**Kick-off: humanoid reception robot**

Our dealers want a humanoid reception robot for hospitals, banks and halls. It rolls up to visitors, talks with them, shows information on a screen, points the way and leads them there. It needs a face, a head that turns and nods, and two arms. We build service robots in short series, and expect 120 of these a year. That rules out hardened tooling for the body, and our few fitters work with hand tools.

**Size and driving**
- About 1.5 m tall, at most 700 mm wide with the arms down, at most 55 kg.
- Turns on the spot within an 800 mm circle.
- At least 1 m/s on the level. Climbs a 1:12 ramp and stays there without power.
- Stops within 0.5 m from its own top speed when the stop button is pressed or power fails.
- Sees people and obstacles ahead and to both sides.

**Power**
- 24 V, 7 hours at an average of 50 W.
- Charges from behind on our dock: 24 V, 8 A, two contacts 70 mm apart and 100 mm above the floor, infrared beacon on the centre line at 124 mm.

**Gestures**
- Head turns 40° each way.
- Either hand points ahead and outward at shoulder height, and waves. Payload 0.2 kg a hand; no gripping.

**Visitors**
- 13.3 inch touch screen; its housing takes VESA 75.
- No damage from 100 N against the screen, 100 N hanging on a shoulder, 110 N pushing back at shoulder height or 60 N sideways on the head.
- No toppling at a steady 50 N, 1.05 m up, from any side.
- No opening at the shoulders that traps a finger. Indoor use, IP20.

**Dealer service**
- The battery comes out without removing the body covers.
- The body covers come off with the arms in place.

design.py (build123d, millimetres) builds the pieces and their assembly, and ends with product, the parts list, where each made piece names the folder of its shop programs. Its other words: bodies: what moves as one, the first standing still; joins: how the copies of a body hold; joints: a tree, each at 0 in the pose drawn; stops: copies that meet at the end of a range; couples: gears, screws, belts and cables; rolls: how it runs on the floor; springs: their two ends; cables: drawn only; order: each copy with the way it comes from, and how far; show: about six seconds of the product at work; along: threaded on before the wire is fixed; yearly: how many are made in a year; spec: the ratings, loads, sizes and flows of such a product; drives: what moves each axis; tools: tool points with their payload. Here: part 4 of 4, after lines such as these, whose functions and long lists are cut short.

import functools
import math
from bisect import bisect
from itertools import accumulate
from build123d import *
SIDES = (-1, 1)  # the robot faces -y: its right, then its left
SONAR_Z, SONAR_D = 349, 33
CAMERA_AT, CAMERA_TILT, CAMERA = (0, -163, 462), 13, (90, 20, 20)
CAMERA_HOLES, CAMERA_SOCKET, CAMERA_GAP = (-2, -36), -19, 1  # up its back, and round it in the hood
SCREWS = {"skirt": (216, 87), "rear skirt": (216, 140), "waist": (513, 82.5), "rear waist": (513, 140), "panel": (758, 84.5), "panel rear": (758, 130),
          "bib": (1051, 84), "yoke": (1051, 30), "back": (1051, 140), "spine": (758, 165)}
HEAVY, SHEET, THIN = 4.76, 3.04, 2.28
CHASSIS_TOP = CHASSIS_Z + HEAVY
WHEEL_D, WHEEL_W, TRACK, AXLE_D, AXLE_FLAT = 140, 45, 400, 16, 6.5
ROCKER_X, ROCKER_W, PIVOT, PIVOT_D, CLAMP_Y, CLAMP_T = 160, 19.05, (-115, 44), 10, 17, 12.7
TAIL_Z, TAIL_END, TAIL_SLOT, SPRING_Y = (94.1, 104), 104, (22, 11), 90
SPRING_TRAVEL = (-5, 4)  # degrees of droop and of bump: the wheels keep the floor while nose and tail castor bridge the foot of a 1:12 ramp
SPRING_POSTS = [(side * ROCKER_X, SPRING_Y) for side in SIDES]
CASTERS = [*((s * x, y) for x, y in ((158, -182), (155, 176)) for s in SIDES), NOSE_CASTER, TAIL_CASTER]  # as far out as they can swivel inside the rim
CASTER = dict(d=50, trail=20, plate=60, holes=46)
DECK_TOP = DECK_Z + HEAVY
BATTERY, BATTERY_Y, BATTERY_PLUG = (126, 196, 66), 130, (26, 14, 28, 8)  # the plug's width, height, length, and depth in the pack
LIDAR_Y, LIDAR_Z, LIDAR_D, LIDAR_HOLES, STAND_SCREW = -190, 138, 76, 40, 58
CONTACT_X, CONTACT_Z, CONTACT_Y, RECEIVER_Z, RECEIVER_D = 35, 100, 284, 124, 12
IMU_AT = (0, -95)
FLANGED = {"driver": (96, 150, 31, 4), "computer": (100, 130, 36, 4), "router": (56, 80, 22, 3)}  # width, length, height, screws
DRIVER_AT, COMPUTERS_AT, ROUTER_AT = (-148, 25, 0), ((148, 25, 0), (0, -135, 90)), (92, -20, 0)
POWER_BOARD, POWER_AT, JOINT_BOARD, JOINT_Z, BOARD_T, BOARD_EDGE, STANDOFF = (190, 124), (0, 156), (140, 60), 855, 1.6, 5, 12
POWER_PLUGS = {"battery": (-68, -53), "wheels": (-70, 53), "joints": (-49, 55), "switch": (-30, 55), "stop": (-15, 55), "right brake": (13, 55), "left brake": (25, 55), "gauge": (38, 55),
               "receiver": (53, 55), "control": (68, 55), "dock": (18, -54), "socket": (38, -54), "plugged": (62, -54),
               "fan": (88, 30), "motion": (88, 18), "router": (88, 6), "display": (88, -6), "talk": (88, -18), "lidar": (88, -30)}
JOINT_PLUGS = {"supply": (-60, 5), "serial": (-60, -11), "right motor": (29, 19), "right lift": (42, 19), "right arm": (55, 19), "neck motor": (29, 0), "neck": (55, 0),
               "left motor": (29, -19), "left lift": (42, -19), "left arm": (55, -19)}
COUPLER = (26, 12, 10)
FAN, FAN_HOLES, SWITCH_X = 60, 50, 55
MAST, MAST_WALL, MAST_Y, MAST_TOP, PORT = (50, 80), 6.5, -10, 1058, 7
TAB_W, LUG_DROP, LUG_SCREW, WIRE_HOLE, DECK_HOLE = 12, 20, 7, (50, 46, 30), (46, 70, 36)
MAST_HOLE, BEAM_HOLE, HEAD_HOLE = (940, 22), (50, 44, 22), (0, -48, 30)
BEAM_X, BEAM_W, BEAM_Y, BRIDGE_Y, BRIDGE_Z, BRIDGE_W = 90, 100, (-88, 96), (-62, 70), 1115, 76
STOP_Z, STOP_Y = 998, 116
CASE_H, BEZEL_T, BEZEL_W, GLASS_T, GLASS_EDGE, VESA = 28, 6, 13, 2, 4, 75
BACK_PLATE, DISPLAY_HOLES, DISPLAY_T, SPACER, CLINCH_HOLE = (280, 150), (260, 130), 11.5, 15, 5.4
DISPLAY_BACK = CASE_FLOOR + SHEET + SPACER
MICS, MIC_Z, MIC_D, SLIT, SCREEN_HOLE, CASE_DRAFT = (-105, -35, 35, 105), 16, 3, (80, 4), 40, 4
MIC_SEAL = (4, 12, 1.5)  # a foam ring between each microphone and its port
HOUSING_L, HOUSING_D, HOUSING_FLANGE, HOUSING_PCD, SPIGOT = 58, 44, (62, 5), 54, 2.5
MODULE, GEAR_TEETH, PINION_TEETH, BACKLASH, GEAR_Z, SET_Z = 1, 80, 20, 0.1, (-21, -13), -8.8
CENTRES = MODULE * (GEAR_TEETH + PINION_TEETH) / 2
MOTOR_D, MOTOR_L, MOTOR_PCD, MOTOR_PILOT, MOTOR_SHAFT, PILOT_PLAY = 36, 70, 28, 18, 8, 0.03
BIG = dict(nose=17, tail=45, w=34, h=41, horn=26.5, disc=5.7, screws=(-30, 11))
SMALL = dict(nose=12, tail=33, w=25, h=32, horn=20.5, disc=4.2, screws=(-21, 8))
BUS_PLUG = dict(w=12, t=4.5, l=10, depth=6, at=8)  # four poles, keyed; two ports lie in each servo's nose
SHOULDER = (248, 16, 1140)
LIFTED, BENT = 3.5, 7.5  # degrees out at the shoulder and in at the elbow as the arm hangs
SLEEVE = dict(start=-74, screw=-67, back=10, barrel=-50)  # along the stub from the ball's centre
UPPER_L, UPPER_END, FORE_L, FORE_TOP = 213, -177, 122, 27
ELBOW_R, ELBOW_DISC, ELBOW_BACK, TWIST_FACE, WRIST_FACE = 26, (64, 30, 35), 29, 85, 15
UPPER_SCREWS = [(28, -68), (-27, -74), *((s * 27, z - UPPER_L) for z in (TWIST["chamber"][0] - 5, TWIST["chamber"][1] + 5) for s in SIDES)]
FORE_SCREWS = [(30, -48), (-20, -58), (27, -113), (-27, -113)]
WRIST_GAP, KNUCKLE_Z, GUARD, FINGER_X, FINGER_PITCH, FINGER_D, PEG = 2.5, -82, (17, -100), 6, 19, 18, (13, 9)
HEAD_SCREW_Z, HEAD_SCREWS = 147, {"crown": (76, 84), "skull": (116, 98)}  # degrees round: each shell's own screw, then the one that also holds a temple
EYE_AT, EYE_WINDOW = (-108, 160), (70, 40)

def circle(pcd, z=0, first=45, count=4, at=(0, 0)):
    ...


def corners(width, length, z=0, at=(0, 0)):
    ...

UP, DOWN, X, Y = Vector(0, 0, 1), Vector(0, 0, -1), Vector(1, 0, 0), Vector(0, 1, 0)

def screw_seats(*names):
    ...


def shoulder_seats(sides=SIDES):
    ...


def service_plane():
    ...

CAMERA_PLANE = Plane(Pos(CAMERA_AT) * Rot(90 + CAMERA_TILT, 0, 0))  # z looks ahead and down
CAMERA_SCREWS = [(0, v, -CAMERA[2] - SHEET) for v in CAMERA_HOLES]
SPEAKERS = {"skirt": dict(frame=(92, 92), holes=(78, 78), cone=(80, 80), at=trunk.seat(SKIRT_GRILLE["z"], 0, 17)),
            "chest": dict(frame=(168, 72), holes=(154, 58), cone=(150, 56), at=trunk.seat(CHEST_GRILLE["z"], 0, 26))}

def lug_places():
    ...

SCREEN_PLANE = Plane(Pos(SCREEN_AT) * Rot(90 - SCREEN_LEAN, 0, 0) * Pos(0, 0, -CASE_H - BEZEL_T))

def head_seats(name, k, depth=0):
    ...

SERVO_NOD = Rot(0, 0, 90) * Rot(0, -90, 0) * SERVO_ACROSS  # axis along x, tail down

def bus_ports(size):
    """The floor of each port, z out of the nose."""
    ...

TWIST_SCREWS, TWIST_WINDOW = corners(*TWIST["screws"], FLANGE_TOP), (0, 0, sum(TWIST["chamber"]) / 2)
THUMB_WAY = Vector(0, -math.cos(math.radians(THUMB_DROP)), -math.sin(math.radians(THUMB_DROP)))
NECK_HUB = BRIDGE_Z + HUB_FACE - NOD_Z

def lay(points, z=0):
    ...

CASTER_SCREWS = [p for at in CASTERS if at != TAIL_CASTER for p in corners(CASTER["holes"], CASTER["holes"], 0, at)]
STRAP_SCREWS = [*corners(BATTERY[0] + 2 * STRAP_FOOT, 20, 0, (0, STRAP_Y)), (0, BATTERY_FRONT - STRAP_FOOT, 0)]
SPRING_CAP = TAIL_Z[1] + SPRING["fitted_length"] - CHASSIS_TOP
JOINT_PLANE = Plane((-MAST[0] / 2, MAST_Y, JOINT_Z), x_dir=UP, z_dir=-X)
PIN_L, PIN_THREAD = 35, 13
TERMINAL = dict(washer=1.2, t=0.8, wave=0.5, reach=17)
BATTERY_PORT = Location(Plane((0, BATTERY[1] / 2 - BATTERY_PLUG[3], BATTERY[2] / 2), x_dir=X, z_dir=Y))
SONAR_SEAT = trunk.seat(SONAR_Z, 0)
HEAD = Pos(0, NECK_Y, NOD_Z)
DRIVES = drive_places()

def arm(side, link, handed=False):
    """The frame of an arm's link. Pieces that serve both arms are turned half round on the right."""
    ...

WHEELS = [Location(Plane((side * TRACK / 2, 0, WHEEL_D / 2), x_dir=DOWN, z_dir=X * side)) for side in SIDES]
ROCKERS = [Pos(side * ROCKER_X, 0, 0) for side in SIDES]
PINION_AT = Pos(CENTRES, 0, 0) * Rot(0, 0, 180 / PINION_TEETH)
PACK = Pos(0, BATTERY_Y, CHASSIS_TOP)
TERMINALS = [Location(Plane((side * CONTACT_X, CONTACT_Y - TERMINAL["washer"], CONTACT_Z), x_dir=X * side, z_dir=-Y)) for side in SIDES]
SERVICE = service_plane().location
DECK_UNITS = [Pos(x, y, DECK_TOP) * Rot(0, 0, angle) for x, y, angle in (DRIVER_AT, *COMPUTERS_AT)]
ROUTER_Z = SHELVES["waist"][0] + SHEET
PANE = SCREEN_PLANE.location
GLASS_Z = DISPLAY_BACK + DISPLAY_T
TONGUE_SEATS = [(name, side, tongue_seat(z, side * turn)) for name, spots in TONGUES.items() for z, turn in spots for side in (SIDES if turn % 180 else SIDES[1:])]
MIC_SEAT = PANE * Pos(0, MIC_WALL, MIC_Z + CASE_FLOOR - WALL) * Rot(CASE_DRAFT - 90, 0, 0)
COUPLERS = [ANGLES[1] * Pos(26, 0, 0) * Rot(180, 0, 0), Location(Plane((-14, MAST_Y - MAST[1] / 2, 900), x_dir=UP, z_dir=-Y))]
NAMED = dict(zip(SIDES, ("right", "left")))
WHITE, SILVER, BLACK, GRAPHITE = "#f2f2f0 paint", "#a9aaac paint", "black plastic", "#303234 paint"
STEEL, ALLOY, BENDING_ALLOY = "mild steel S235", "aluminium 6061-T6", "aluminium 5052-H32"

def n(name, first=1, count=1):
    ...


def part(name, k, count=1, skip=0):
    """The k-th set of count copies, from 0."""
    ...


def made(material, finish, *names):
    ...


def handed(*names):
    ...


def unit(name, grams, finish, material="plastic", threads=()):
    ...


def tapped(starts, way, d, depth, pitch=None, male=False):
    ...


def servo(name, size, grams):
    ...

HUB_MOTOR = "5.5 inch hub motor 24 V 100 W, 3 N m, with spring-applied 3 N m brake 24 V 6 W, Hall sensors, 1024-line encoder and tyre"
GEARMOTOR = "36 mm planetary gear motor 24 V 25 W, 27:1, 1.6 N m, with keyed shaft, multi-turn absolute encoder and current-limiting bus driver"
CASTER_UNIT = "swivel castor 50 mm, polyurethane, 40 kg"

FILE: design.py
LARGE = servo("RS-485 bus servo 24 V, 3.9 N m rated at 1 A, 11.8 N m stall, steel gears, 12-bit magnetic encoder, idle horn", BIG, 215)
LITTLE = servo("RS-485 bus servo 24 V, 1.5 N m rated at 0.65 A, 4.9 N m stall, steel gears 345:1, 12-bit magnetic encoder, idle horn", SMALL, 90)
LARGE_TORQUE, SMALL_TORQUE = (3.9, 8), (1.5, 2.9)  # rated, and the peak that their current limits are set to
# Screws that join metal to metal, and the set screws, go in with medium thread locker; the castors have lock nuts.
# None goes near ABS, which it cracks: shell, head, temple, liner and screen screws have a dry nylon patch and take 0.4 N m. The dock's contacts are screwed up dry, on wave washers.
FASTENERS = {"ISO7380 M3x6": ["Board screw"], "ISO7380 M3x8": ["Servo screw", "Horn screw", "Twist screw", "Nod screw", "Plate screw", "Router screw", "Depth screw", "Head screw"],
             "ISO7380 M3x10": ["Lidar screw", "Motor screw", "Camera screw", "Temple screw"], "ISO7380 M3x16": ["Journal screw"], "ISO7380 M4x6": ["Strap screw"], "ISO7380 M4x8": ["Liner screw"],
             "ISO7380 M4x12": ["Screen screw", "Display screw"], "ISO7380 M4x16": ["Fan screw"], "ISO7380 M5x16": ["Caster screw"], "ISO10642 M5x16": ["Tail caster screw"],
             "ISO4762 M4x8": ["Sensor screw", "Unit screw"], "ISO4762 M4x10": ["Housing screw", "Bridge screw", "Hatch screw", "Side screw"], "ISO4762 M4x12": ["Lug screw"],
             "ISO4762 M5x10": ["Contact screw", "Shelf screw", "Bracket screw"], "ISO4762 M6x16": ["Chassis screw"], "ISO4762 M6x20": ["Mast screw"], "ISO4762 M6x25": ["Clamp screw"],
             "ISO4762 M8x20": ["Post screw"], "ISO4026 M4x6": ["Gear screw"], "ISO4026 M4x5": ["Pinion screw"],
             "TAPPING 2.9x9.5": ["Face screw", "Speaker screw", "Stub screw", "Shoulder screw"], "TAPPING 2.9x13": ["Upper arm screw", "Forearm screw", "Finger screw", "Elbow screw"],
             "ISO7040 M5": ["Caster nut"], "CLINCH M4": ["Bracket nut"], "DIN137 M5": ["Wave washer"], "ISO2338 5x14": ["Hub dowel"], "BEARING 6805": ["Inner ring", "Outer ring"]}
GROMMETS = {"Deck": (DECK_HOLE[2], 5), "Shelf": (WIRE_HOLE[2], 3), "Beam": (BEAM_HOLE[2], 5), "Mast": (MAST_HOLE[1], MAST_WALL)}

PIECES = {
    **made("ABS", "#f2f2f0 plastic", "Tub", "Skirt front", "Skirt rear", "Chest", "Yoke", "Back", "Crown", "Skull", "Tongue"),
    **made("ABS", SILVER, "Waist front", "Waist rear", *handed("Side panel")),
    **made("ABS", BLACK, "Slot liner"),
    **made("ABS", GRAPHITE, "Screen case", "Screen bezel"),
    **made("PC", "#0c0c0e plastic", "Visor"),
    **made("rubber", "black rubber", "Rim"),
    **made("PA12", WHITE, "Collar front", "Collar rear", "Screen neck", "Face", "Ear pod", "Shoulder stub", "Shoulder hood", "Stub sleeve", "Arm plate", "Pivot cap", "Elbow",
           "Finger", "Little finger", "Thumb", "Battery hatch", *handed("Shoulder ring front", "Shoulder ring rear", "Temple", "Upper arm front", "Upper arm rear", "Forearm front", "Forearm rear", "Hand")),
    **made("PA12", "#b4b5b7 paint", "Camera hood"),
    **made("PA12", BLACK, "Skirt baffle", "Chest baffle", "Tub lug", "Skirt rest", "Neck cradle", *handed("Shoulder strip")),
    **made(STEEL, "black paint", "Chassis", "Deck"),
    **made(STEEL, "zinc steel", "Battery strap", "Screen bracket", "Screen angle", "Shoulder beam", "Neck bridge", "Axle clamp"),
    **made("free-cutting steel 11SMnPb30", "zinc steel", "Spring post"),
    **made("steel C45", "blackened steel", "Hollow shaft", "Pinion"),
    **made(BENDING_ALLOY, "aluminium", "Lidar stand", "Waist shelf", "Middle shelf", "Chest shelf", "Nod arm", "Head plate", "Screen plate"),
    **made(ALLOY, "aluminium", "Rocker", "Clevis", "Post", "Bearing housing", "Journal", "Twist journal"),
    **made("aluminium 6063-T6", "aluminium", "Mast"),
    **made("aluminium 7075-T6", "aluminium", "Gear"),
    **made("brass C360", "nickel", "Dock contact"),
    **made("spring steel", "blackened steel", "Spring"),
    **made("FR4", "green plastic", "Power board", "Joint board"),
    **{name: {"bought": size} for size, names in FASTENERS.items() for name in names},
    **{f"{name} grommet": unit(f"push-in rubber grommet for a {hole} mm hole in a {panel} mm wall", 3, "black rubber", "rubber") for name, (hole, panel) in GROMMETS.items()},
    "Shell screw": {"bought": "ISO7380 M3x8", "finish": "blackened steel"},
    "Hub screw": unit("flanged button screw ISO 7380-2 M4 x 12", 2, "steel", "steel", tapped([(0, 0, 0)], DOWN, 4, 12, male=True)),
    "Rocker pin": unit("shoulder screw ISO 7379 10 x 35, M8", 34, "blackened steel", "steel", tapped([(0, 0, -PIN_L)], DOWN, 8, PIN_THREAD, male=True)),
    "Contact washer": unit("large washer ISO 7093 5.3 x 15, tinned brass", 2, "nickel", "brass"),
    "Ring terminal": unit("crimp ring terminal M5 for 1.5 mm2, tinned copper", 2, "nickel", "copper"),
    "Servo plug": unit("keyed four-pole plug with friction lock, 5 A", 1, "#e8e4d8 plastic"),
    "Battery plug": unit("keyed plug with two power poles of 40 A and three data poles, friction lock", 12, "#d8b020 plastic"),
    "Lead coupler": unit("keyed in-line USB plug and socket in a self-adhesive clip", 5, BLACK),
    "Microphone seal": unit("closed-cell foam ring 4 x 12 x 1.5, adhesive on both faces", 0.1, "black rubber", "foam"),
    "Dock receiver": unit("two-eyed infrared receiver for the dock's beacon, 3.3 V, 12 mm", 4, BLACK),
    "Caster plate": unit(CASTER_UNIT, 110, "zinc steel", "steel"),
    "Caster fork": unit(CASTER_UNIT, 90, "zinc steel", "steel"),
    "Caster wheel": unit(CASTER_UNIT, 55, "dark grey plastic", "rubber"),
    "Rocker bush": unit("sintered bronze bush 10 x 14 x 19", 10, "bronze", "bronze"),
    "Key": unit("parallel key DIN 6885 A 4 x 4 x 14", 2, "steel", "steel"),
    "Motor key": unit("parallel key DIN 6885 A 2 x 2 x 14", 0.4, "steel", "steel"),
    "Battery pad": unit("self-adhesive foam pad 20 x 20 x 4", 0.2, "black rubber", "foam"),
    "Hub axle": unit(HUB_MOTOR, 1400, "steel", "steel"),
    "Hub wheel": unit(HUB_MOTOR, 1300, "black rubber", "aluminium"),
    "Gearmotor": unit(GEARMOTOR, 320, "steel", "steel", tapped(circle(MOTOR_PCD), UP, 3, 7)),
    "Gearmotor shaft": unit(GEARMOTOR, 15, "steel", "steel"),
    "Large servo": LARGE[0], "Large horn": LARGE[1], "Small servo": LITTLE[0], "Small horn": LITTLE[1],
    "Battery": unit("lithium battery pack 24 V 15 Ah, 30 A, with protection board, thermistor and SMBus gauge for current, charge and temperature", 2700, "#2456a6 plastic"),
    "Wheel driver": unit("two-channel hub motor driver 24 V, 15 A a channel, CAN", 420, "black paint", "aluminium"),
    "Computer": unit("embedded computer 12 V 12 W, 8 GB, 64 GB, 6 TOPS, with sound amplifier, in a finned case", 450, "dark grey paint", "aluminium"),
    "Router": unit("wireless router 2.4 and 5 GHz, 12 V 3 W", 110, "dark grey paint"),
    "Lidar": unit("time-of-flight lidar 40 m, 5 V 2 W", 190, BLACK, threads=tapped(corners(LIDAR_HOLES, LIDAR_HOLES), UP, 3, 9)),
    "Inertial sensor": unit("six-axis inertial sensor 5 V, USB", 20, BLACK),
    "Depth camera": unit("depth camera 5 V 2 W, USB, in an aluminium case", 70, BLACK, "aluminium", tapped([(x, y, -CAMERA[2]) for x, y, _ in CAMERA_SCREWS], UP, 3, 7)),
    "Face camera": unit("8 MP wide-angle camera 5 V 1 W, USB", 25, BLACK, threads=tapped(corners(22, 22), UP, 3, 8)),
    "Sonar": unit("ultrasonic range sensor 5 V, 33 mm", 20, "#2a2a2c plastic"),
    "Microphone strip": unit("linear array of four microphones 5 V, USB", 30, BLACK),
    "Display": unit("13.3 inch capacitive touch display 1920 x 1080, 12 V 8 W, with cover glass and steel back", 850, "#151516 plastic", "steel",
                    tapped(corners(*DISPLAY_HOLES, -DISPLAY_T), UP, 4, 7)),
    "Skirt speaker": unit("loudspeaker 3 inch, 4 ohm 10 W", 180, BLACK, "steel"),
    "Chest speaker": unit("oval loudspeaker 2 x 6 inch, 4 ohm 10 W", 190, BLACK, "steel"),
    "Fan": unit("fan 60 x 15, 12 V 1 W", 35, BLACK, threads=tapped(corners(FAN_HOLES, FAN_HOLES), DOWN, 4, 15)),
    "Power switch": unit("latching push switch 16 mm, 24 V 5 A", 18, "steel", "steel", tapped([(0, 0, 0)], DOWN, 16, 14, 1, True)),
    "Charging socket": unit("GX16 panel socket, four poles, 24 V 8 A", 15, "nickel", "brass", tapped([(0, 0, 0)], DOWN, 16, 14, 1, True)),
    "Panel nut": unit("panel nut M16x1", 5, "nickel", "brass", tapped([(0, 0, 0)], DOWN, 16, 4, 1)),
    "Stop button": unit("emergency stop switch 22 mm, latching, two normally closed contacts, 24 V 3 A", 45, "#c0281e plastic", threads=tapped([(0, 0, 0)], DOWN, 22, 14, 1, True)),
    "Stop nut": unit("panel nut M22x1", 3, BLACK, threads=tapped([(0, 0, 0)], DOWN, 22, 4, 1)),
    "Standoff": unit("hexagon spacer M3 x 12, male and female", 3, "brass", "brass", tapped([(0, 0, 0)], DOWN, 3, 5, male=True) + tapped([(0, 0, STANDOFF)], DOWN, 3, 6)),
    "Display spacer": unit("hexagon spacer M4 x 15, male and female", 5, "brass", "brass", tapped([(0, 0, 0)], DOWN, 4, 6, male=True) + tapped([(0, 0, SPACER)], DOWN, 4, 8)),
}


def at(place, *point):
    return list((place * Pos(point or (0, 0, 0))).position)


def way(place, *direction):
    return list(Vector(at(place, *direction)) - place.position)


def hinge(name, on, moves, place, axis, span=None, **more):
    return {"name": name, "type": "hinge", "on": on, "moves": moves, "at": at(place), "axis": way(place, *axis), **({"range": list(span)} if span else {}), **more}


def put(copies, source=None, travel=40):
    copies = [f"{copies}-1" if not copies.startswith("@") else copies] if isinstance(copies, str) else copies
    return {"put": copies, **({"from": list(source), "travel": travel} if source is not None else {})}


def fit(name, steps, source, travel):
    """Built on the bench, then put in as one."""
    return [{"group": name, "steps": steps}, put("@" + name, source, travel)]


def bearing(k):
    return part("Inner ring", k) + part("Outer ring", k)


BODIES, JOINS, JOINTS, DRIVEN, COUPLES, STOPS, SPRINGS = {"frame": ["Chassis-1"]}, [], [], [], [], [], []


def join(how, first, *others):
    JOINS.extend([first, other, how] for other in others)


def drive(joint, fixed, moving, rated, peak, speed, brake=False):
    DRIVEN.append({"joint": joint, "by": [*fixed, *moving], "rated": rated, "peak": peak, "speed": speed, "brake": brake})

def geared(k, joint, link, axis, span, carried):
    """A geared drive turns its hollow shaft and what is screwed to it."""
    BODIES[link] = [*part("Hollow shaft", k), *part("Key", k), *part("Gear", k), *part("Gear screw", k), *part("Inner ring", k, 2), *part("Hub screw", k, 4), *part("Hub dowel", k, 2),
                    *part("Large servo", k), *part("Servo screw", k, 4), *part("Servo plug", k), *carried]
    BODIES[f"{joint} pinion"] = [*part("Gearmotor shaft", k), *part("Motor key", k), *part("Pinion", k), *part("Pinion screw", k)]
    JOINTS.extend([hinge(joint, "frame", link, DRIVES[k] * Pos(0, 0, HOUSING_L / 2), axis, span), hinge(f"{joint} motor", "frame", f"{joint} pinion", DRIVES[k] * Pos(CENTRES, 0, 0), axis)])
    COUPLES.append({"follows": f"{joint} motor", "drive": joint, "ratio": -GEAR_TEETH / PINION_TEETH, "between": [*part("Pinion", k), *part("Gear", k)]})
    drive(joint, part("Gearmotor", k), part("Gearmotor shaft", k), 6, 12, 60)
    join("press", *part("Hollow shaft", k), *part("Inner ring", 2 * k + 1))  # the inboard ring slides on, and the gear takes up its play
    join("press", *part("Bearing housing", k), *part("Outer ring", k, 2))
    join("press", *part("Hollow shaft", k), *part("Hub dowel", k, 2))
    join("press", *part("Large servo", k), *part("Servo plug", k))


def drive_steps(k):
    out, side = Vector(way(DRIVES[k], 0, 0, 1)), way(DRIVES[k], 0, 1, 0)
    spindle = [put(part("Bearing housing", k)), put(bearing(2 * k), -out, 15), put(bearing(2 * k + 1), out, 15), put(part("Hollow shaft", k), out, 100),
               put(part("Key", k), way(DRIVES[k], 1, 0, 0), 10), put(part("Hub dowel", k, 2), out, 15)]
    inward = lambda copies: {"put": copies, "path": [list(-out * 26), list(Vector(way(DRIVES[k], -1, 0, 0)) * 160)]} if k < 2 else put(copies, -out, 60)
    keyed = {"put": part("Motor key", k), "path": [way(DRIVES[k] * PINION_AT, 5, 0, 0), list(-out * 30)]}
    return [*fit(f"spindle {k + 1}", spindle, out, 40), put(part("Housing screw", k, 4), out, 80), put(part("Gearmotor", k) + part("Gearmotor shaft", k), out, 40),
            put(part("Motor screw", k, 4), -out, 15), keyed, put(part("Pinion", k), -out, 30),
            put(part("Pinion screw", k), way(DRIVES[k] * PINION_AT, 0, 1, 0), 15), inward(part("Gear", k)), put(part("Gear screw", k), side, 15)]


def wheel_steps(k):
    """The rocker's nose is dipped through the wheel's opening and pushed forward into the clevis; the wheel goes in from below."""
    rocker = [put(part("Rocker", k)), put(part("Rocker bush", k), X, 25)]
    return [put(part("Clevis", k), DOWN), put(part("Chassis screw", k, 2), UP), {"group": f"rocker {k + 1}", "steps": rocker},
            {"put": [f"@rocker {k + 1}"], "path": [[0, 32, 0], [0, 0, 10.8], [0, 23, 0], [0, 0, 70]]}, put(part("Rocker pin", k), X * SIDES[k], 60),
            put(part("Hub axle", k) + part("Hub wheel", k), DOWN, 150), put(part("Axle clamp", k), DOWN, 60), put(part("Clamp screw", k, 2), DOWN, 60)]


def ends(name, first, k, count):
    """The screws at the front and at the rear of an arm's servo; the right arm's servos are turned half round."""
    sets = part(name, 2 * k, count, first), part(name, 2 * k + 1, count, first)
    return sets if k == 0 else sets[::-1]


def arm_plugs(k):
    """Those of an arm's twist, elbow and wrist servos."""
    return part("Servo plug", k, 2, 3), part("Servo plug", k, 2, 7), part("Servo plug", k, 1, 11)


def arm_steps(k, side):
    """Hand, elbow and forearm are built and wired on the bench. The upper arm closes round them and round the stub on the robot, its front half last, when all is plugged in."""
    word, out, (twist_plugs, elbow_plugs, wrist_plug) = NAMED[side], X * side, arm_plugs(k)
    up, lower = Vector(way(arm(side, "upper"), 0, 0, 1)), Vector(way(arm(side, "fore"), 0, 0, 1))
    small = lambda i: part("Small servo", k, 1, 2 * i) + part("Small horn", k, 1, 2 * i)
    both = lambda sets: [put(sets[0], -Y, 30), put(sets[1], Y, 30)]
    half = lambda name, source: {**put(f"Upper arm {name} {word}", source, 100), "aside": {f"Stub sleeve-{k + 1}": list(out * -SLEEVE["back"])}}
    hand = [put(f"Hand {word}"), put(part("Journal", k), lower, 20), put(bearing(10 + k), lower, 20), put(small(2), lower, 20), put(part("Journal screw", k, 2), -lower, 110),
            put(wrist_plug, way(arm(side, "hand"), 1, 0, 0), 15), put(part("Finger", k, 3) + part("Little finger", k), -lower, 20), put(part("Finger screw", k, 2), way(arm(side, "hand"), -1, 0, 0), 30),
            put(part("Thumb", k), way(arm(side, "hand", True), *THUMB_WAY), 20)]
    twist = [put(part("Twist journal", k)), put(bearing(6 + 2 * k), up), put(bearing(7 + 2 * k), up, 20), put(small(0), up, 20), put(part("Twist screw", k, 4), -up, 50)]
    elbow = [put(part("Elbow", k)), *fit(f"{word} twist", twist, up, 20), put(part("Elbow screw", k, 4), up, 90), put(small(1), -up, 70), *both(ends("Servo screw", 12, k, 2)), put(elbow_plugs, -up, 25)]
    fore = [put(f"Forearm rear {word}"), *fit(f"{word} hand", hand, -Y, 100), *fit(f"{word} elbow", elbow, -Y, 100), put(f"Forearm front {word}", -Y, 100),
            put(part("Forearm screw", k, len(FORE_SCREWS)), Y, 60), *both(ends("Horn screw", 16, k, 4))]
    screws, (front_horn, rear_horn) = part("Stub screw", k, 3), ends("Horn screw", 0, k, 4)
    return [*fit(f"{word} stub", [put(part("Shoulder stub", k)), put(part("Stub sleeve", k), -out, 60)], out, 60), put(part("Hub screw", k, 4), out, 150),
            put(part("Large servo", k) + part("Large horn", k), out, 110), *both(ends("Servo screw", 0, k, 2)), put(part("Servo plug", k), out, 20),
            {"put": part("Shoulder hood", k), "path": [list(out * 9), list(UP * 80)]}, *(put([copy], Y * (end * side), 20) for copy, end in zip(screws, SIDES)),
            half("rear", Y), put(rear_horn, Y, 30), *fit(f"{word} forearm", fore, -Y, 120), put(twist_plugs, -Y, 30), half("front", -Y),
            put(part("Upper arm screw", k, len(UPPER_SCREWS)), Y, 60), put(front_horn, -Y, 30), put(screws[2:], UP, 20), put(part("Arm plate", k), way(arm(side, "upper"), 1, 0, 0), 30),
            *(put(part("Pivot cap", 2 * k + i, 1, first), Y * (end * side), 20) for first in (0, 4) for i, end in enumerate(SIDES))]


def shell_screws(*names):
    return [put(part("Shell screw", 2 * list(SCREWS).index(name) + i), seat.z_dir, 20) for name in names for i, seat in enumerate(screw_seats(name))]


def head_screws(copy, hole, *names):
    return [put(part(copy, 2 * list(HEAD_SCREWS).index(name) + i), seat.z_dir, 20) for name in names for i, seat in enumerate(head_seats(name, hole))]


def tongues(owner, sides=SIDES):
    return {f"Tongue-{k}": seat for k, (name, side, seat) in enumerate(TONGUE_SEATS, 1) if name == owner and side in sides}


def tongue_steps(owner, sides=SIDES):
    return [put([copy], -seat.z_dir, 15) for copy, seat in tongues(owner, sides).items()]


def angle_nuts(k):
    """Those in the foot of a screen angle, and those in its leg."""
    return n("Bracket nut", 1, 4)[k::2], part("Bracket nut", k, 2, 4)


def angle_steps(k, side):
    foot, leg = angle_nuts(k)
    steps = [put(part("Screen angle", k)), put(foot, -SCREEN_OUT, 10), put(leg, X * -side, 10), *[put("Lead coupler", X * -side, 10)] * k]
    return fit(f"angle {k + 1}", steps, -SCREEN_OUT, 20)


def speaker_steps(name, k):
    inward = -SPEAKERS[name]["at"].z_dir
    return [put(f"{name.title()} baffle", inward, 40), put(f"{name.title()} speaker", inward, 40), put(part("Speaker screw", k, 4), inward, 40)]


for k, (x, y) in enumerate(CASTERS):
    BODIES[f"caster fork {k + 1}"], BODIES[f"caster wheel {k + 1}"] = part("Caster fork", k), part("Caster wheel", k)
    JOINTS += [hinge(f"caster swivel {k + 1}", "frame", f"caster fork {k + 1}", Pos(x, y, 58), UP),
               hinge(f"caster roll {k + 1}", f"caster fork {k + 1}", f"caster wheel {k + 1}", Pos(x, y + CASTER["trail"], CASTER["d"] / 2), X)]

for k, side in enumerate(SIDES):
    word = NAMED[side]
    rocker, tyre, stub, upper, elbow, fore, hand = (f"{word} {link}" for link in ("rocker", "tyre", "stub", "upper arm", "elbow link", "forearm", "hand"))
    BODIES[rocker] = [*part("Rocker", k), *part("Rocker bush", k), *part("Hub axle", k), *part("Axle clamp", k), *part("Clamp screw", k, 2)]
    BODIES[tyre] = part("Hub wheel", k)
    JOINTS += [hinge(f"{word} suspension", "frame", rocker, ROCKERS[k] * Pos(0, *PIVOT), X, SPRING_TRAVEL), hinge(f"{word} wheel", rocker, tyre, WHEELS[k], (0, 0, side))]
    STOPS += [{"joint": f"{word} suspension", "at": limit, "between": [*part("Rocker", k), *other]} for limit, other in zip(SPRING_TRAVEL, (["Chassis-1"], part("Spring post", k)))]
    SPRINGS.append({"copy": part("Spring", k)[0], "from": [rocker, [*SPRING_POSTS[k], TAIL_Z[1]]], "to": ["frame", [*SPRING_POSTS[k], CHASSIS_TOP + SPRING_CAP]]})
    drive(f"{word} wheel", part("Hub axle", k), part("Hub wheel", k), 3, 8, 980, brake=True)
    join("press", *part("Rocker", k), *part("Rocker bush", k))

    geared(k, f"{word} swing", stub, (0, 0, -side), (-20, 110), [*part("Shoulder stub", k), *part("Shoulder hood", k), *part("Stub sleeve", k), *part("Stub screw", k, 3)])
    upper_halves, fore_halves = ([f"{link} {half} {word}-1" for half in ("front", "rear")] for link in ("Upper arm", "Forearm"))
    digits, plugs = [*part("Little finger", k), *part("Thumb", k), *part("Finger", k, 3)], arm_plugs(k)
    BODIES[upper] = [*upper_halves, *part("Large horn", k), *part("Horn screw", k, 8), *part("Upper arm screw", k, len(UPPER_SCREWS)), *part("Arm plate", k), *part("Pivot cap", k, 2),
                     *part("Small servo", k), *plugs[0], *part("Outer ring", k, 2, 6)]
    BODIES[elbow] = [*part("Elbow", k), *part("Twist journal", k), *part("Small horn", k), *part("Inner ring", k, 2, 6), *part("Twist screw", k, 4), *part("Elbow screw", k, 4),
                     *part("Small servo", 2 + k), *plugs[1], *part("Servo screw", k, 4, 12)]
    BODIES[fore] = [*fore_halves, *part("Small horn", 2 + k), *part("Horn screw", k, 8, 16), *part("Forearm screw", k, len(FORE_SCREWS)), *part("Pivot cap", k, 2, 4),
                    *part("Small servo", 4 + k), *plugs[2], *part("Outer ring", 10 + k)]
    BODIES[hand] = [f"Hand {word}-1", *digits, *part("Finger screw", k, 2), *part("Journal", k), *part("Small horn", 4 + k), *part("Inner ring", 10 + k), *part("Journal screw", k, 2)]
    # The twist bends the elbow inward at 0, forward at 90 and outward at 180.
    JOINTS += [hinge(f"{word} lift", stub, upper, arm(side, "ball"), (0, -1, 0), (-LIFTED, 70 - LIFTED)),
               hinge(f"{word} twist", upper, elbow, arm(side, "elbow") * Pos(0, 0, TWIST_FACE), (0, 0, side), (0, 180)),
               hinge(f"{word} elbow", elbow, fore, arm(side, "elbow"), (0, 1, 0), (-BENT, 80 - BENT), after={f"{word} twist": 90}),
               hinge(f"{word} wrist", fore, hand, arm(side, "hand") * Pos(0, 0, WRIST_FACE), (0, 0, side), (-60, 60))]
    drive(f"{word} lift", part("Large servo", k), part("Large horn", k), *LARGE_TORQUE, 60)
    for i, (joint, speed) in enumerate((("twist", 90), ("elbow", 60), ("wrist", 90))):
        drive(f"{word} {joint}", part("Small servo", 2 * i + k), part("Small horn", 2 * i + k), *SMALL_TORQUE, speed)
        join("press", *part("Small servo", 2 * i + k), *plugs[i])
    join("press", *part("Twist journal", k), *part("Inner ring", k, 2, 6))
    join("press", *part("Journal", k), *part("Inner ring", 10 + k))
    for halves, rings in ((upper_halves, part("Outer ring", k, 2, 6)), (fore_halves, part("Outer ring", 10 + k))):
        for half in halves:
            join("clamp", half, *rings)
    join("glue", f"Hand {word}-1", *digits[:3])
    join("snap", *part("Arm plate", k), *upper_halves)
    for first, halves in ((0, upper_halves), (4, fore_halves)):
        for cap, half in zip(part("Pivot cap", k, 2, first), halves[::side]):
            join("snap", cap, half)
    join("snap", *part("Ear pod", k), f"Temple {word}-1")
    join("glue", f"Side panel {word}-1", *tongues("panel", [side]))
    join("press", *part("Screen angle", k), *angle_nuts(k)[0], *angle_nuts(k)[1])
    join("glue", "Back-1", f"Shoulder strip {word}-1")

geared(2, "head turn", "neck", (0, 0, 1), (-45, 45), ["Neck cradle-1"])
BODIES["head"] = ["Large horn-3", *n("Nod arm", 1, 2), *n("Nod screw", 1, 8), "Head plate-1", *n("Plate screw", 1, 4), "Face camera-1", *n("Camera screw", 1, 4), "Face-1",
                  *n("Face screw", 1, 4), "Crown-1", "Skull-1", *n("Head screw", 1, 4), "Visor-1", "Temple right-1", "Temple left-1", *n("Temple screw", 1, 4), *n("Ear pod", 1, 2),
                  "Shelf grommet-7"]
JOINTS.append(hinge("head nod", "neck", "head", HEAD, X, (-15, 20)))
drive("head nod", ["Large servo-3"], ["Large horn-3"], *LARGE_TORQUE, 45)
join("press", "Battery-1", "Battery plug-1")
join("glue", "Battery hatch-1", *n("Battery pad", 1, 2), "Dock receiver-1")
join("glue", "Tub-1", "Rim-1", *n("Tub lug", 1, 4))
join("glue", "Skirt front-1", "Skirt baffle-1", "Skirt rest-1", "Sonar-1", *tongues("lower front"))
join("glue", "Waist front-1", "Camera hood-1", *tongues("lower front"))
for shell_name in ("Skirt rear-1", "Waist rear-1"):
    join("glue", shell_name, *tongues("lower rear"))
join("glue", "Chest-1", "Chest baffle-1", *tongues("breast"))
join("glue", "Yoke-1", "Collar front-1", "Screen neck-1", "Shoulder ring front right-1", "Shoulder ring front left-1", *list(tongues("breast"))[:-1])
join("glue", "Back-1", "Collar rear-1", "Shoulder ring rear right-1", "Shoulder ring rear left-1", *tongues("back"))
join("glue", "Crown-1", "Visor-1")
for face in ("Screen case-1", "Microphone strip-1"):
    join("glue", face, *n("Microphone seal", 1, len(MICS)))
join("glue", "Screen angle-2", "Lead coupler-1")
join("glue", "Mast-1", "Lead coupler-2")
join("glue", "Screen bezel-1", "Display-1")

SERVICE_OUT, SCREEN_OUT = service_plane().z_dir, SCREEN_PLANE.z_dir
ORDER = [
    put("Chassis"),
    *(put(part("Caster plate", k) + part("Caster fork", k) + part("Caster wheel", k), DOWN) for k in range(len(CASTERS))),
    put(n("Caster screw", 1, len(CASTER_SCREWS)), DOWN, 70), put(n("Caster nut", 1, len(CASTER_SCREWS)), UP, 20),
    put(n("Tail caster screw", 1, 4), UP), put(n("Caster nut", len(CASTER_SCREWS) + 1, 4), DOWN, 70),
    *wheel_steps(0), *wheel_steps(1), put(n("Spring", 1, 2), UP, 60), put(n("Spring post", 1, 2), UP, 90), put(n("Chassis screw", 5, 2), DOWN),
    put("Battery strap", UP, 80), put(n("Strap screw", 1, len(STRAP_SCREWS)), UP, 80), put("Inertial sensor", UP),
    *fit("lidar", [put("Lidar stand"), put("Lidar", UP), put(n("Lidar screw", 1, 4), DOWN, 70)], UP, 60), put(n("Sensor screw", 1, 6), UP, 120),
    put(n("Post", 1, 4), UP, 80), put(n("Post screw", 1, 4), DOWN),
    # The tub is the last piece that goes on from below; from here on the base stands on its wheels.
    *fit("tub", [put("Tub"), *(put(part("Tub lug", k), way(place, -1, 0, 0)) for k, place in enumerate(lug_places())), put("Rim", DOWN)], DOWN, 170), put(n("Lug screw", 1, 4), DOWN),
    put("Slot liner", UP, 60), put(n("Liner screw", 1, 2), UP),
    *fit("deck", [put("Deck"), put(n("Deck grommet", 1, 2), UP, 15), put("Fan", -SERVICE_OUT), put(n("Fan screw", 1, 4), SERVICE_OUT), put(["Power switch-1", "Charging socket-1"], SERVICE_OUT, 50),
                  put(n("Panel nut", 1, 2), -SERVICE_OUT), put("Mast", UP), put(n("Mast screw", 1, 4), DOWN)], UP, 60),
    put(n("Post screw", 5, 4), UP), put(["Wheel driver-1", *n("Computer", 1, 2)], UP), put(n("Unit screw", 1, 12), UP, 50),
    put(n("Standoff", 1, 6), UP), put("Power board", UP), put(n("Board screw", 1, 6), UP),
    *fit("waist shelf", [put("Waist shelf"), put("Depth camera", CAMERA_PLANE.z_dir), put(n("Depth screw", 1, 2), -CAMERA_PLANE.z_dir, 15)], UP, 650),
    put(n("Shelf screw", 1, 2), Y, 20), put("Router", UP), put(n("Router screw", 1, 4), UP),
    put("Middle shelf", UP, 380), put(n("Shelf screw", 3, 2), Y, 20),
    put(n("Standoff", 7, 4), -X), put("Joint board", -X), put(n("Board screw", 7, 4), -X), put("Mast grommet", -X, 15), put(["Lead coupler-2"], -Y, 15),
    *(step for k, side in enumerate(SIDES) for step in (put(part("Screen bracket", k), X * side), put(part("Bracket screw", k, 4), X * side))),
    put("Chest shelf", UP, 120), put(n("Shelf screw", 5, 2), Y, 20), put("Stop button", Y, 60), put("Stop nut", -Y, 42), put(n("Shelf grommet", 1, 6), UP, 15),
    *fit("shoulders", [put("Shoulder beam"), put(n("Beam grommet", 1, 3), UP, 15), *drive_steps(0), *drive_steps(1)], UP, 60), put(n("Mast screw", 5, 4), UP, 130),
    *fit("neck", [put("Neck bridge"), *drive_steps(2)], UP, 130), put(n("Bridge screw", 1, 4), UP, 130),
    put("Neck cradle", UP), put(part("Hub screw", 2, 4), UP, 80), put(["Large servo-3", "Large horn-3"], UP, 80), put(["Servo plug-3"], UP, 20),
    *(step for k, side in enumerate(SIDES) for step in (put(part("Servo screw", k, 2, 8), X * side), put(part("Nod arm", k), X * side))),
    *(put(part("Nod screw", k, 4), X * side) for k, side in enumerate(SIDES)),
    *fit("head plate", [put("Head plate"), put("Face camera", -Y), put(n("Camera screw", 1, 4), Y), put(["Shelf grommet-7"], UP, 15)], UP, 40), put(n("Plate screw", 1, 4), UP),
    put("Face", -Y, 200), put(n("Face screw", 1, 4), UP, 60),
    *fit("crown", [put("Crown"), put("Visor", -Y, 120)], -Y, 200), put("Skull", Y, 150), *head_screws("Head screw", 0, *HEAD_SCREWS),
    *(put(f"Temple {NAMED[side]}", X * side) for side in SIDES), *head_screws("Temple screw", 1, *HEAD_SCREWS), *(put(part("Ear pod", k), X * side) for k, side in enumerate(SIDES)),
    *(step for side in SIDES for step in fit(f"{NAMED[side]} panel", [put(f"Side panel {NAMED[side]}"), *tongue_steps("panel", [side])], X * side, 150)), *shell_screws("panel", "panel rear"),
    *arm_steps(0, SIDES[0]), *arm_steps(1, SIDES[1]),
    *fit("breast", [put("Chest"), put("Yoke", UP), *tongue_steps("breast"), *speaker_steps("chest", 1), put("Collar front", DOWN), put("Screen neck", -Y),
                    *(put(f"Shoulder ring front {NAMED[side]}", X * side) for side in SIDES)], -Y, 280), *shell_screws("bib", "yoke"),
    *fit("back", [put("Back"), *tongue_steps("back"), put("Collar rear", UP), *(put(f"Shoulder ring rear {NAMED[side]}", X * side) for side in SIDES),
                  *(put(f"Shoulder strip {NAMED[side]}", -Y) for side in SIDES)], Y, 180), *shell_screws("back", "spine"),
    *(put([copy], seat.z_dir, 20) for copy, seat in zip(n("Shoulder screw", 1, 4), shoulder_seats())),
    # The screen is closed on the bench, plugged in, and hung on its brackets by four screws from the sides.
    *fit("screen", [put("Screen case"), put(n("Microphone seal", 1, len(MICS)), way(MIC_SEAT, 0, 0, 1), 15), put("Microphone strip", way(MIC_SEAT, 0, 0, 1), 15), put("Screen plate", SCREEN_OUT),
                    *angle_steps(0, SIDES[0]), *angle_steps(1, SIDES[1]), put(n("Screen screw", 1, 4), SCREEN_OUT),
                    *fit("display", [put("Screen bezel"), put("Display", SCREEN_OUT), put(n("Display spacer", 1, 4), -SCREEN_OUT)], SCREEN_OUT, 40), put(n("Display screw", 1, 4), -SCREEN_OUT)], SCREEN_OUT, 60),
    *(put(part("Side screw", k, 2), X * side, 60) for k, side in enumerate(SIDES)),
    # The lower covers and the battery go on last, so that they come off first.
    *fit("lower front", [put("Skirt front"), put("Waist front", UP), *tongue_steps("lower front"), *speaker_steps("skirt", 0), put("Skirt rest", Y), put("Sonar", -Y), put("Camera hood", -Y, 90)], -Y, 320),
    *fit("lower rear", [put("Skirt rear"), put("Waist rear", UP), *tongue_steps("lower rear")], Y, 340), *shell_screws("skirt", "waist", "rear skirt", "rear waist"),
    put("Battery", Y, 280), put("Battery plug", Y, 90),
    *fit("hatch", [put("Battery hatch"), put(n("Dock contact", 1, 2), Y), *(put(n(name, 1, 2), -Y, 20) for name in ("Contact washer", "Ring terminal", "Wave washer", "Contact screw")),
                   put("Dock receiver", Y), put(n("Battery pad", 1, 2), -Y, 15)], Y, 80), put(n("Hatch screw", 1, 2), Y),
]


def lead(d, *route, finish="black rubber"):
    """A cable along corners, each bent to a little over three diameters. A corner on a moving link is (body, point)."""
    bodies, spots = zip(*((p[0], Vector(p[1])) if isinstance(p, tuple) and isinstance(p[0], str) else ("frame", Vector(p)) for p in route))
    ways = [(b - a).normalized() for a, b in zip(spots, spots[1:])]
    through = [(bodies[0], spots[0], ways[0])]
    for body, spot, before, after in zip(bodies[1:], spots[1:], ways, ways[1:]):
        back = max(3.1 * d * math.tan(math.radians(before.get_angle(after) / 2)), d)
        through += [(body, spot - before * back, before), (body, spot + after * back, after)]
    return {"d": d, "finish": finish, "through": [[body, list(spot), list(heading)] for body, spot, heading in (*through, (bodies[-1], spots[-1], ways[-1]))]}


def plug(name, rise):
    """The first two corners of a lead from a socket of one of the boards."""
    board, spot = (Pos(*POWER_AT, DECK_TOP), POWER_PLUGS[name]) if name in POWER_PLUGS else (JOINT_PLANE.location, JOINT_PLUGS[name])
    return [tuple(at(board, *spot, STANDOFF + BOARD_T + up)) for up in (0, rise)]


def through_hole(hole, side, slot, *heights):
    """Corners above each other in one of six places round a cable hole."""
    x, y, _ = circle(hole[2] - 14, first=0, count=6, at=(side * hole[0], hole[1]))[slot]
    return [(x, y, z) for z in heights]


def port(unit_at, name, u, v, reach):
    """The last two corners of a lead into the side of a flanged unit: u is the side, v the place along it."""
    return [tuple(at(unit_at, u * (FLANGED[name][0] / 2 + out), v, FLANGED[name][2] / 2 + 4)) for out in (reach, 0)]


def local(body, place, *points):
    return [(body, at(place, *p)) for p in points]


def arm_leads(k, side):
    word, (x, y, z), tip = NAMED[side], SHOULDER, BUS_PLUG["l"] - BUS_PLUG["depth"]
    stub = functools.partial(local, f"{word} stub", arm(side, "ball"))
    upper, elbow, fore = (lambda *points, body=body, link=link: local(f"{word} {body}", arm(side, link, True), *((side * u, v, w) for u, v, w in points))
                          for body, link in (("upper arm", "upper"), ("elbow link", "elbow"), ("forearm", "fore")))
    nose, port_at, under = SMALL["nose"] + tip, BUS_PLUG["at"], -BIG["w"] / 2 - 2
    twist, wrist, chamber = TWIST_FACE + SMALL["horn"] - UPPER_L, WRIST_FACE + SMALL["horn"] - FORE_L + port_at, TWIST_WINDOW[2]
    spiral = [(r * math.cos(turn), r * math.sin(turn), chamber) for r, turn in ((34 - 2.5 * i, math.radians(45 + 40 * i)) for i in range(7))]
    across = lambda height, back: [(-72, back, height), (40, back, height + 25)] * k

    def feed(name, rise, slot, v):
        """From the joint board through the hollow shaft, and on under the lift servo."""
        return [*plug(f"{word} {name}", rise), *across(935 + rise / 3, 42 + rise / 4), *through_hole(WIRE_HOLE, side, slot, 1015, 1045), (side * 49, 44 + side * v, 1056), (side * 49, 44 + side * v, 1085),
                (side * 47, y + side * v, z), *stub((-68, v, 0), (-54, v, under))]

    return [lead(4, *plug(f"{word} motor", 30), *across(925, 60), *through_hole(WIRE_HOLE, side, 3 - 3 * k, 1005, 1050), (side * (BEAM_X + MOTOR_L - 6), y, 1050),
                 (side * (BEAM_X + MOTOR_L - 6), y, z - CENTRES - MOTOR_D / 2 + 2)),
            lead(3, *feed("lift", 36, 5 - k, -2.5), *stub((36, -2.5, under), (36, -port_at, 0), (BIG["nose"] + tip, -port_at, 0))),
            lead(3, *feed("arm", 44, 4 + k, 2.5), *stub((2, 2.5, under), (31, 2.5, -36)),
                 *upper((22, 0, -58), (4, 14, -64), (-14, 0, -62), (-21, -22, -70), (-21, -28, twist + port_at), (0, -28, twist + port_at), (0, -nose, twist + port_at))),
            lead(3, *upper((0, -nose, twist - port_at), (0, -28, twist - port_at), (24, -27, twist - 11), (36, -11, twist - 20), (35.5, 8, chamber - UPPER_L), *lay(spiral[:4], chamber - UPPER_L)),
                 *elbow(*spiral[4:], (22, -7, chamber), (-1, 6, chamber), (1, 4, 48), (17, 0, 35), (17, 0, -29), (0, -port_at, -29), (0, -port_at, -nose))),
            lead(3, *elbow((0, port_at, -nose), (0, port_at, -34)), *fore((-4, 26, -44), (7, 22, -60), (9, 0, -57), (28, 0, -61), (28, 0, wrist), (nose, 0, wrist)))]


def wheel_leads(k, side):
    """The motor's lead and the brake's leave the hollow axle side by side."""
    word, axle = NAMED[side], lambda v: [(f"{NAMED[side]} rocker", (side * AXLE_END, v, WHEEL_D / 2)), (side * 122, v, WHEEL_D / 2), (side * 122, v, 128)]
    to_driver = [*through_hole(DECK_HOLE, 1, 4, 172, 240), (-30, 40, 240), *port(WHEEL_BOX, "driver", 1, 15, 25)] if k else [*through_hole(DECK_HOLE, -1, 3, 172, 219.5), *port(WHEEL_BOX, "driver", 1, 45, 0)[1:]]
    return [lead(6, *axle(-2.5), *to_driver), lead(3, *axle(3.5), *through_hole(DECK_HOLE, side, 2, 165, 262), *plug(f"{word} brake", 44)[::-1])]


def dock_lead(k, side):
    """With slack beside the battery, so that the hatch can be laid down."""
    x, y, z = at(TERMINALS[k], TERMINAL["reach"], 0, 2.6)
    slack = [(side * u, v, w) for u, v, w in ((65, y, z), (65, 240, 96), (122, 218, 96), (116, 170, 100), (74, 196, 122), (66, 186, 150))]
    return lead(3.5, (x, y, z), *slack, *through_hole(DECK_HOLE, side, 1, 152, 244), *plug("dock", 30 + 5 * k)[::-1], finish=RED if k else "black rubber")


WHEEL_BOX, MOTION, TALK = DECK_UNITS
ROUTER_BOX = Pos(*ROUTER_AT[:2], ROUTER_Z)
RED, GREY = "#b02018 rubber", "grey rubber"
AXLE_END = TRACK / 2 - 54

BATTERY_LEADS = [[tuple(at(PACK * BATTERY_PORT, u, -BATTERY_PLUG[1] / 2 - rise, BATTERY_PLUG[2] - 7)) for rise in (0, 35)] for u in (-5, 7)]

# Rails, all from the power board:
#   battery   24 V, 30 A fuse; charged at 8 A from the dock contacts or the socket through a 10 A fuse; an ideal diode keeps each of them dead
#   drives    24 V, through two 30 A relays in series: wheel driver (20 A peak), and joint board through a 15 A fuse (10 A with all twelve joints at their rated torque)
#   brakes    24 V, 0.25 A each, through the power switch, the stop button's first contact and a transistor; without current their springs close them
#   12 V A    3 A converter after the power switch and its 5 A fuse: motion computer, router, fan, display (2 A)
#   12 V B    the same: interaction computer with its sound amplifier (2.7 A peak)
#   5 V       the same: lidar, and 3.3 V for the board's controller and the dock receiver; the other sensors are fed through their USB leads
# Stop: each contact of the button feeds the coil of one relay, so either cuts all drives; the first also drops both brakes. So do switch-off, a blown fuse and a flat pack.
#   The board's controller then holds relays and brakes off until the button is released and a restart is confirmed on the screen. It reads the voltage behind each relay,
#   and refuses to start on a welded one; it closes the first without load, charges the drives' capacitors through 4.7 ohm, and only then closes the second.
# Charging: a link in the charging plug shorts the first relay's drive, so the robot can't leave with the lead in. The controller reads the voltage on dock contacts and socket,
#   the pack's gauge (current, charge, temperature) and the infrared receiver that steers it onto the dock, and tells the motion computer by its serial lead.
# Hub motors, with their Hall sensors and encoders: wheel driver, one cable each; it takes its orders from the motion computer by CAN. Brakes: power board, one lead each.
# Joint board: 24 V and RS-485 for all twelve joints, with a fuse for each arm (7.5 A: 4 A rated, 7.8 A peak) and the neck (5 A), and a converter of its own for its controller.
#   Gear motors of shoulders and neck, with their encoders and drivers: one cable each (2 A peak). Lift and nod servos: one lead each through the hollow shaft (2 A peak).
#   Twist, elbow and wrist servos: one chain an arm (3.8 A peak). Its leads have 12 x 4.5 mm plugs, which pass the shaft, the twist journal and the elbow.
#   In the twist joint the lead lies as a spiral of one turn, which half a turn of the joint winds in to a radius of 16 mm.
# Lidar, inertial sensor, sonar, depth camera, both boards and router: motion computer. Face camera, display, microphones and speakers: interaction computer.
# Power switch and fan: power board, one lead each. Arms and head have no holding brake: without power the arms sink against their gearing.
# Leads to covers, screen and hatch have a loop that lets these be held off to plug them in. The bought units' own plugs, and the ties on mast and posts, are not drawn
CABLES = [
    lead(7, *BATTERY_LEADS[0], (-30, 150, 150), *through_hole(DECK_HOLE, -1, 5, 150, 270), *plug("battery", 56)[::-1], finish=RED),
    lead(3, *BATTERY_LEADS[1], (10, 150, 150), *through_hole(DECK_HOLE, -1, 0, 152, 272), *plug("gauge", 54)[::-1], finish=GREY),
    lead(3, (0, CONTACT_Y - 2, RECEIVER_Z), (0, 268, RECEIVER_Z), (22, 254, 130), (22, 238, 149), (52, 212, 149), (20, 186, 149), (50, 160, 149), *through_hole(DECK_HOLE, -1, 4, 160, 280),
         *plug("receiver", 62)[::-1], finish=GREY),
    lead(7, *plug("wheels", 46), (-120, 180, 256), (DRIVER_AT[0], 130, 218), (DRIVER_AT[0], DRIVER_AT[1] + FLANGED["driver"][1] / 2 - 13, 218), finish=RED),
    *(cable for k, side in enumerate(SIDES) for cable in (*wheel_leads(k, side), dock_lead(k, side))),
    lead(5, *plug("socket", 44), at(SERVICE, 0, SWITCH_X, -52), at(SERVICE, 0, SWITCH_X, -20), finish=RED),
    lead(2, *plug("plugged", 36), at(SERVICE, 0, SWITCH_X + 4.5, -46), at(SERVICE, 0, SWITCH_X + 4.5, -20), finish=GREY),
    lead(4, *plug("switch", 50), (-36, 170, 262), at(SERVICE, 0, -SWITCH_X, -62), at(SERVICE, 0, -SWITCH_X, -36)),
    *(lead(1.5, *(Vector(p) + X * 1.25 * side for p in plug("fan", 24)), *(at(SERVICE, -27, 14 + 1.25 * side, -back) for back in (32, HEAVY + 15)), finish=RED if side > 0 else "black rubber") for side in SIDES),
    lead(3, *plug("control", 40), (84, 110, 250), *port(MOTION, "computer", -1, 36, 26), finish=GREY),
    lead(4, *plug("motion", 30), (82, 130, 240), *port(MOTION, "computer", -1, 45, 18)),
    lead(4, *plug("talk", 48), (72, 60, 258), (62, -40, 258), *port(TALK, "computer", 1, -45, 20)),
    lead(3, *plug("router", 70), *through_hole(WIRE_HOLE, 1, 0, 340, 540), (50, 10, 540), *port(ROUTER_BOX, "router", -1, 15, 16)),
    lead(3, *plug("lidar", 20), *through_hole(DECK_HOLE, 1, 0, 230, 162), (50, -70, 150), (8, -125, 148), (8, LIDAR_Y + 37, 148)),
    lead(3, *port(MOTION, "computer", -1, 30, 20)[::-1], *through_hole(DECK_HOLE, 1, 5, 222, 156), (36, -70, 150), (-8, -125, 148), (-8, LIDAR_Y + 37, 148), finish=GREY),
    lead(3, *port(MOTION, "computer", -1, 18, 30)[::-1], *through_hole(DECK_HOLE, 1, 3, 226, 152), (20, -60, 150), (*IMU_AT, 125), (*IMU_AT, CHASSIS_TOP + 14), finish=GREY),
    lead(3, *port(MOTION, "computer", -1, -38, 30)[::-1], (34, -58, 212), (-34, -58, 212), *port(WHEEL_BOX, "driver", 1, -35, 30), finish=GREY),
    lead(4, *port(MOTION, "computer", -1, -47, 28)[::-1], (45, -45, 226), *port(TALK, "computer", 1, -30, 18), finish=GREY),
    lead(4, *port(MOTION, "computer", -1, 4, 26)[::-1], (64, 36, 300), *through_hole(WIRE_HOLE, 1, 5, 360, 528), (36, 10, 528), *port(ROUTER_BOX, "router", -1, -10, 26), finish=GREY),
    lead(3, *port(MOTION, "computer", -1, -10, 24)[::-1], (70, -20, 300), (120, -90, 340), (-110, -100, 350), (60, -125, 380), (0, -160, SONAR_Z), SONAR_SEAT.origin + Y * 22, finish=GREY),
    lead(4, *port(MOTION, "computer", -1, -24, 32)[::-1], (58, -30, 330), (0, -80, 440), *(at(CAMERA_PLANE.location, 0, CAMERA_SOCKET, -CAMERA[2] - back) for back in (44, 0)), finish=GREY),
    lead(3, *port(TALK, "computer", -1, 30, 14)[::-1], (-30, -199, 244), (-130, -150, 270), (-120, -85, 280), (110, -85, 290), (70, -150, 270), *(at(SPEAKERS["skirt"]["at"].location, 0, 0, -back) for back in (52, 32))),
    lead(3, *port(TALK, "computer", 1, 42, 16)[::-1], (-44, -66, 270), *through_hole(WIRE_HOLE, -1, 0, 400, 770), (-60, 10, 775), (-70, -75, 790), (70, -95, 810), (-70, -90, 850), *(at(SPEAKERS["chest"]["at"].location, 0, 0, -back) for back in (58, 32))),
    lead(5, *plug("joints", 70), *through_hole(WIRE_HOLE, -1, 2, 360, 752), (-80, 30, 772), *plug("supply", 44)[::-1], finish=RED),

    lead(3, *port(MOTION, "computer", -1, 11, 18)[::-1], (78, 44, 290), *through_hole(WIRE_HOLE, -1, 5, 380, 752), (-64.6, 0, 772), *plug("serial", 30)[::-1], finish=GREY),
    lead(4, *plug("stop", 76), *through_hole(WIRE_HOLE, -1, 1, 370, 800), (-10, 66, 880), (0, 58, 970), (0, 56, STOP_Z), (0, STOP_Y - 42, STOP_Z)),
    lead(3.5, *plug("display", 80), *through_hole(WIRE_HOLE, 1, 1, 360, 790), (95, -20, 850), (20, -72, 880), (60, -66, 930), (4, -84, 965), at(PANE, 4, -8, -150), at(PANE, 4, -8, DISPLAY_BACK)),
    lead(6, *port(TALK, "computer", 1, -14, 24)[::-1], (44, -60, 290), *through_hole(WIRE_HOLE, 1, 3, 410, 790), (100, 10, 860), (90, -60, 900), (20, -66, 905), (-6, -76, 960),
         at(PANE, -6, 0, -158), at(PANE, -6, 0, DISPLAY_BACK), finish=GREY),
    lead(3, *port(TALK, "computer", 1, 6, 18)[::-1], (38, -64, 300), *through_hole(WIRE_HOLE, 1, 4, 420, 790), (105, -10, 830), (30, -76, 860), (70, -70, 915), (14, -80, 960),
         *(at(COUPLERS[0], u, 0, COUPLER[2] / 2) for u in (124, COUPLER[0] / 2)), finish=GREY),
    lead(3, *(at(MIC_SEAT, 17, 0, MIC_SEAL[2] + out) for out in (8, 30)), at(PANE, 17, 0, 14), at(COUPLERS[0], -COUPLER[0] / 2, 0, COUPLER[2] / 2), finish=GREY),
    lead(4, *plug("neck motor", 22), *through_hole(WIRE_HOLE, -1, 0, 985, 1045), (-50, 49, 1060), (-48, 49, 1110), (-46, 40, BRIDGE_Z + MOTOR_L - 6), (2 - MOTOR_D / 2, MAST_Y + CENTRES, BRIDGE_Z + MOTOR_L - 6)),
    lead(3, *plug("neck", 26), (-64, MAST_Y + 3, MAST_HOLE[0]), (3, MAST_Y + 3, MAST_HOLE[0]), (3, MAST_Y, 1075),
         *local("neck", HEAD, (3, 0, NECK_HUB + 7), (3, -24, NECK_HUB + 7), (3, -24, 34), at(SERVO_NOD * bus_ports(BIG)[1], 0, 0, 23), at(SERVO_NOD * bus_ports(BIG)[1], 0, 0, BUS_PLUG["l"]))),
    lead(3, *port(TALK, "computer", 1, 28, 16)[::-1], (-36, -66, 270), (-50, 0, 330), *through_hole(WIRE_HOLE, -1, 3, 410, 770), (-75, 0, 785), (-40, -58, 810),
         *(at(COUPLERS[1], u, 0, COUPLER[2] / 2) for u in (-50, -COUPLER[0] / 2)), finish=GREY),
    lead(3, *(at(COUPLERS[1], u, 0, COUPLER[2] / 2) for u in (COUPLER[0] / 2, 36)), (-56, -55, MAST_HOLE[0]), (-56, MAST_Y - 3, MAST_HOLE[0]),
         (-3, MAST_Y - 3, MAST_HOLE[0]), (-3, MAST_Y, 1075), *local("neck", HEAD, (-3, 0, NECK_HUB + 7), (-3, -34, NECK_HUB + 7), (-3, -34, -15)),
         *local("head", HEAD, (-8, -34, 30), (8, -52, 70), (*HEAD_HOLE[:2], 115), (*HEAD_HOLE[:2], EYE_AT[1]), (0, *EYE_AT)), finish=GREY),
    *arm_leads(0, SIDES[0]), *arm_leads(1, SIDES[1]),
]

product = {
    "name": "Humanoid reception robot",
    "yearly": 120,
    "pieces": PIECES,
    "bodies": BODIES,
    "joins": JOINS,
    "joints": JOINTS,
    "stops": STOPS,
    "couples": COUPLES,
    "springs": SPRINGS,
    "drives": DRIVEN,
    "rolls": {"along": [0, -1, 0], "wheels": [*([f"{NAMED[side]} wheel", f"Hub wheel-{k + 1}"] for k, side in enumerate(SIDES)),
                                              *([f"caster roll {k}", f"Caster wheel-{k}"] for k in range(1, len(CASTERS) + 1))]},
    "tools": [{"on": f"Hand {NAMED[side]}-1", "at": at(arm(side, "hand"), 0, 0, KNUCKLE_Z), "payload_kg": 0.2} for side in SIDES],
    "cables": CABLES,
    "order": ORDER,
    "show": [{"move": {"roll": 350, "head nod": 14, "right lift": 12, "right twist": 90}, "seconds": 1.4},
             {"move": {"head nod": -6, "head turn": -20, "right swing": 85, "right lift": 25, "right elbow": 70}, "seconds": 1.6},
             {"move": {"right twist": 120, "right wrist": 25}, "seconds": 0.6},
             {"move": {"right twist": 65, "right wrist": -25}, "seconds": 0.9},
             {"move": {"head nod": 0, "head turn": 40, "right swing": 0, "right lift": 8, "right elbow": 0, "right wrist": 0,
                       "left swing": 35, "left lift": 45, "left twist": 125, "left elbow": 40, "left wrist": 45}, "seconds": 1.6},
             {"move": {"roll": 0, "head turn": 0, "right lift": 0, "right twist": 0, "left swing": 0, "left lift": 0, "left twist": 0, "left elbow": 0, "left wrist": 0}, "seconds": 1.6}],
    "spec": {"grams": 45000, "size": [None, 583, 1500], "volts": 24, "watts": 50, "ip": 20, "run_hours": 7, "mates": [["Screen case-1", "VESA 75"]],
             # A visitor leans on the screen, hangs on a shoulder, and pushes the robot or its head until it begins to tip.
             "loads": [{"on": "Display-1", "newtons": 100, "way": list(-SCREEN_OUT), "at": at(PANE, 130, 80, GLASS_Z + GLASS_T)}, {"on": "Shoulder stub-2", "newtons": 100, "way": list(DOWN)},
                       {"on": "Shoulder beam-1", "newtons": 110, "way": list(Y)}, {"on": "Head plate-1", "newtons": 60, "way": list(X)}]},
}
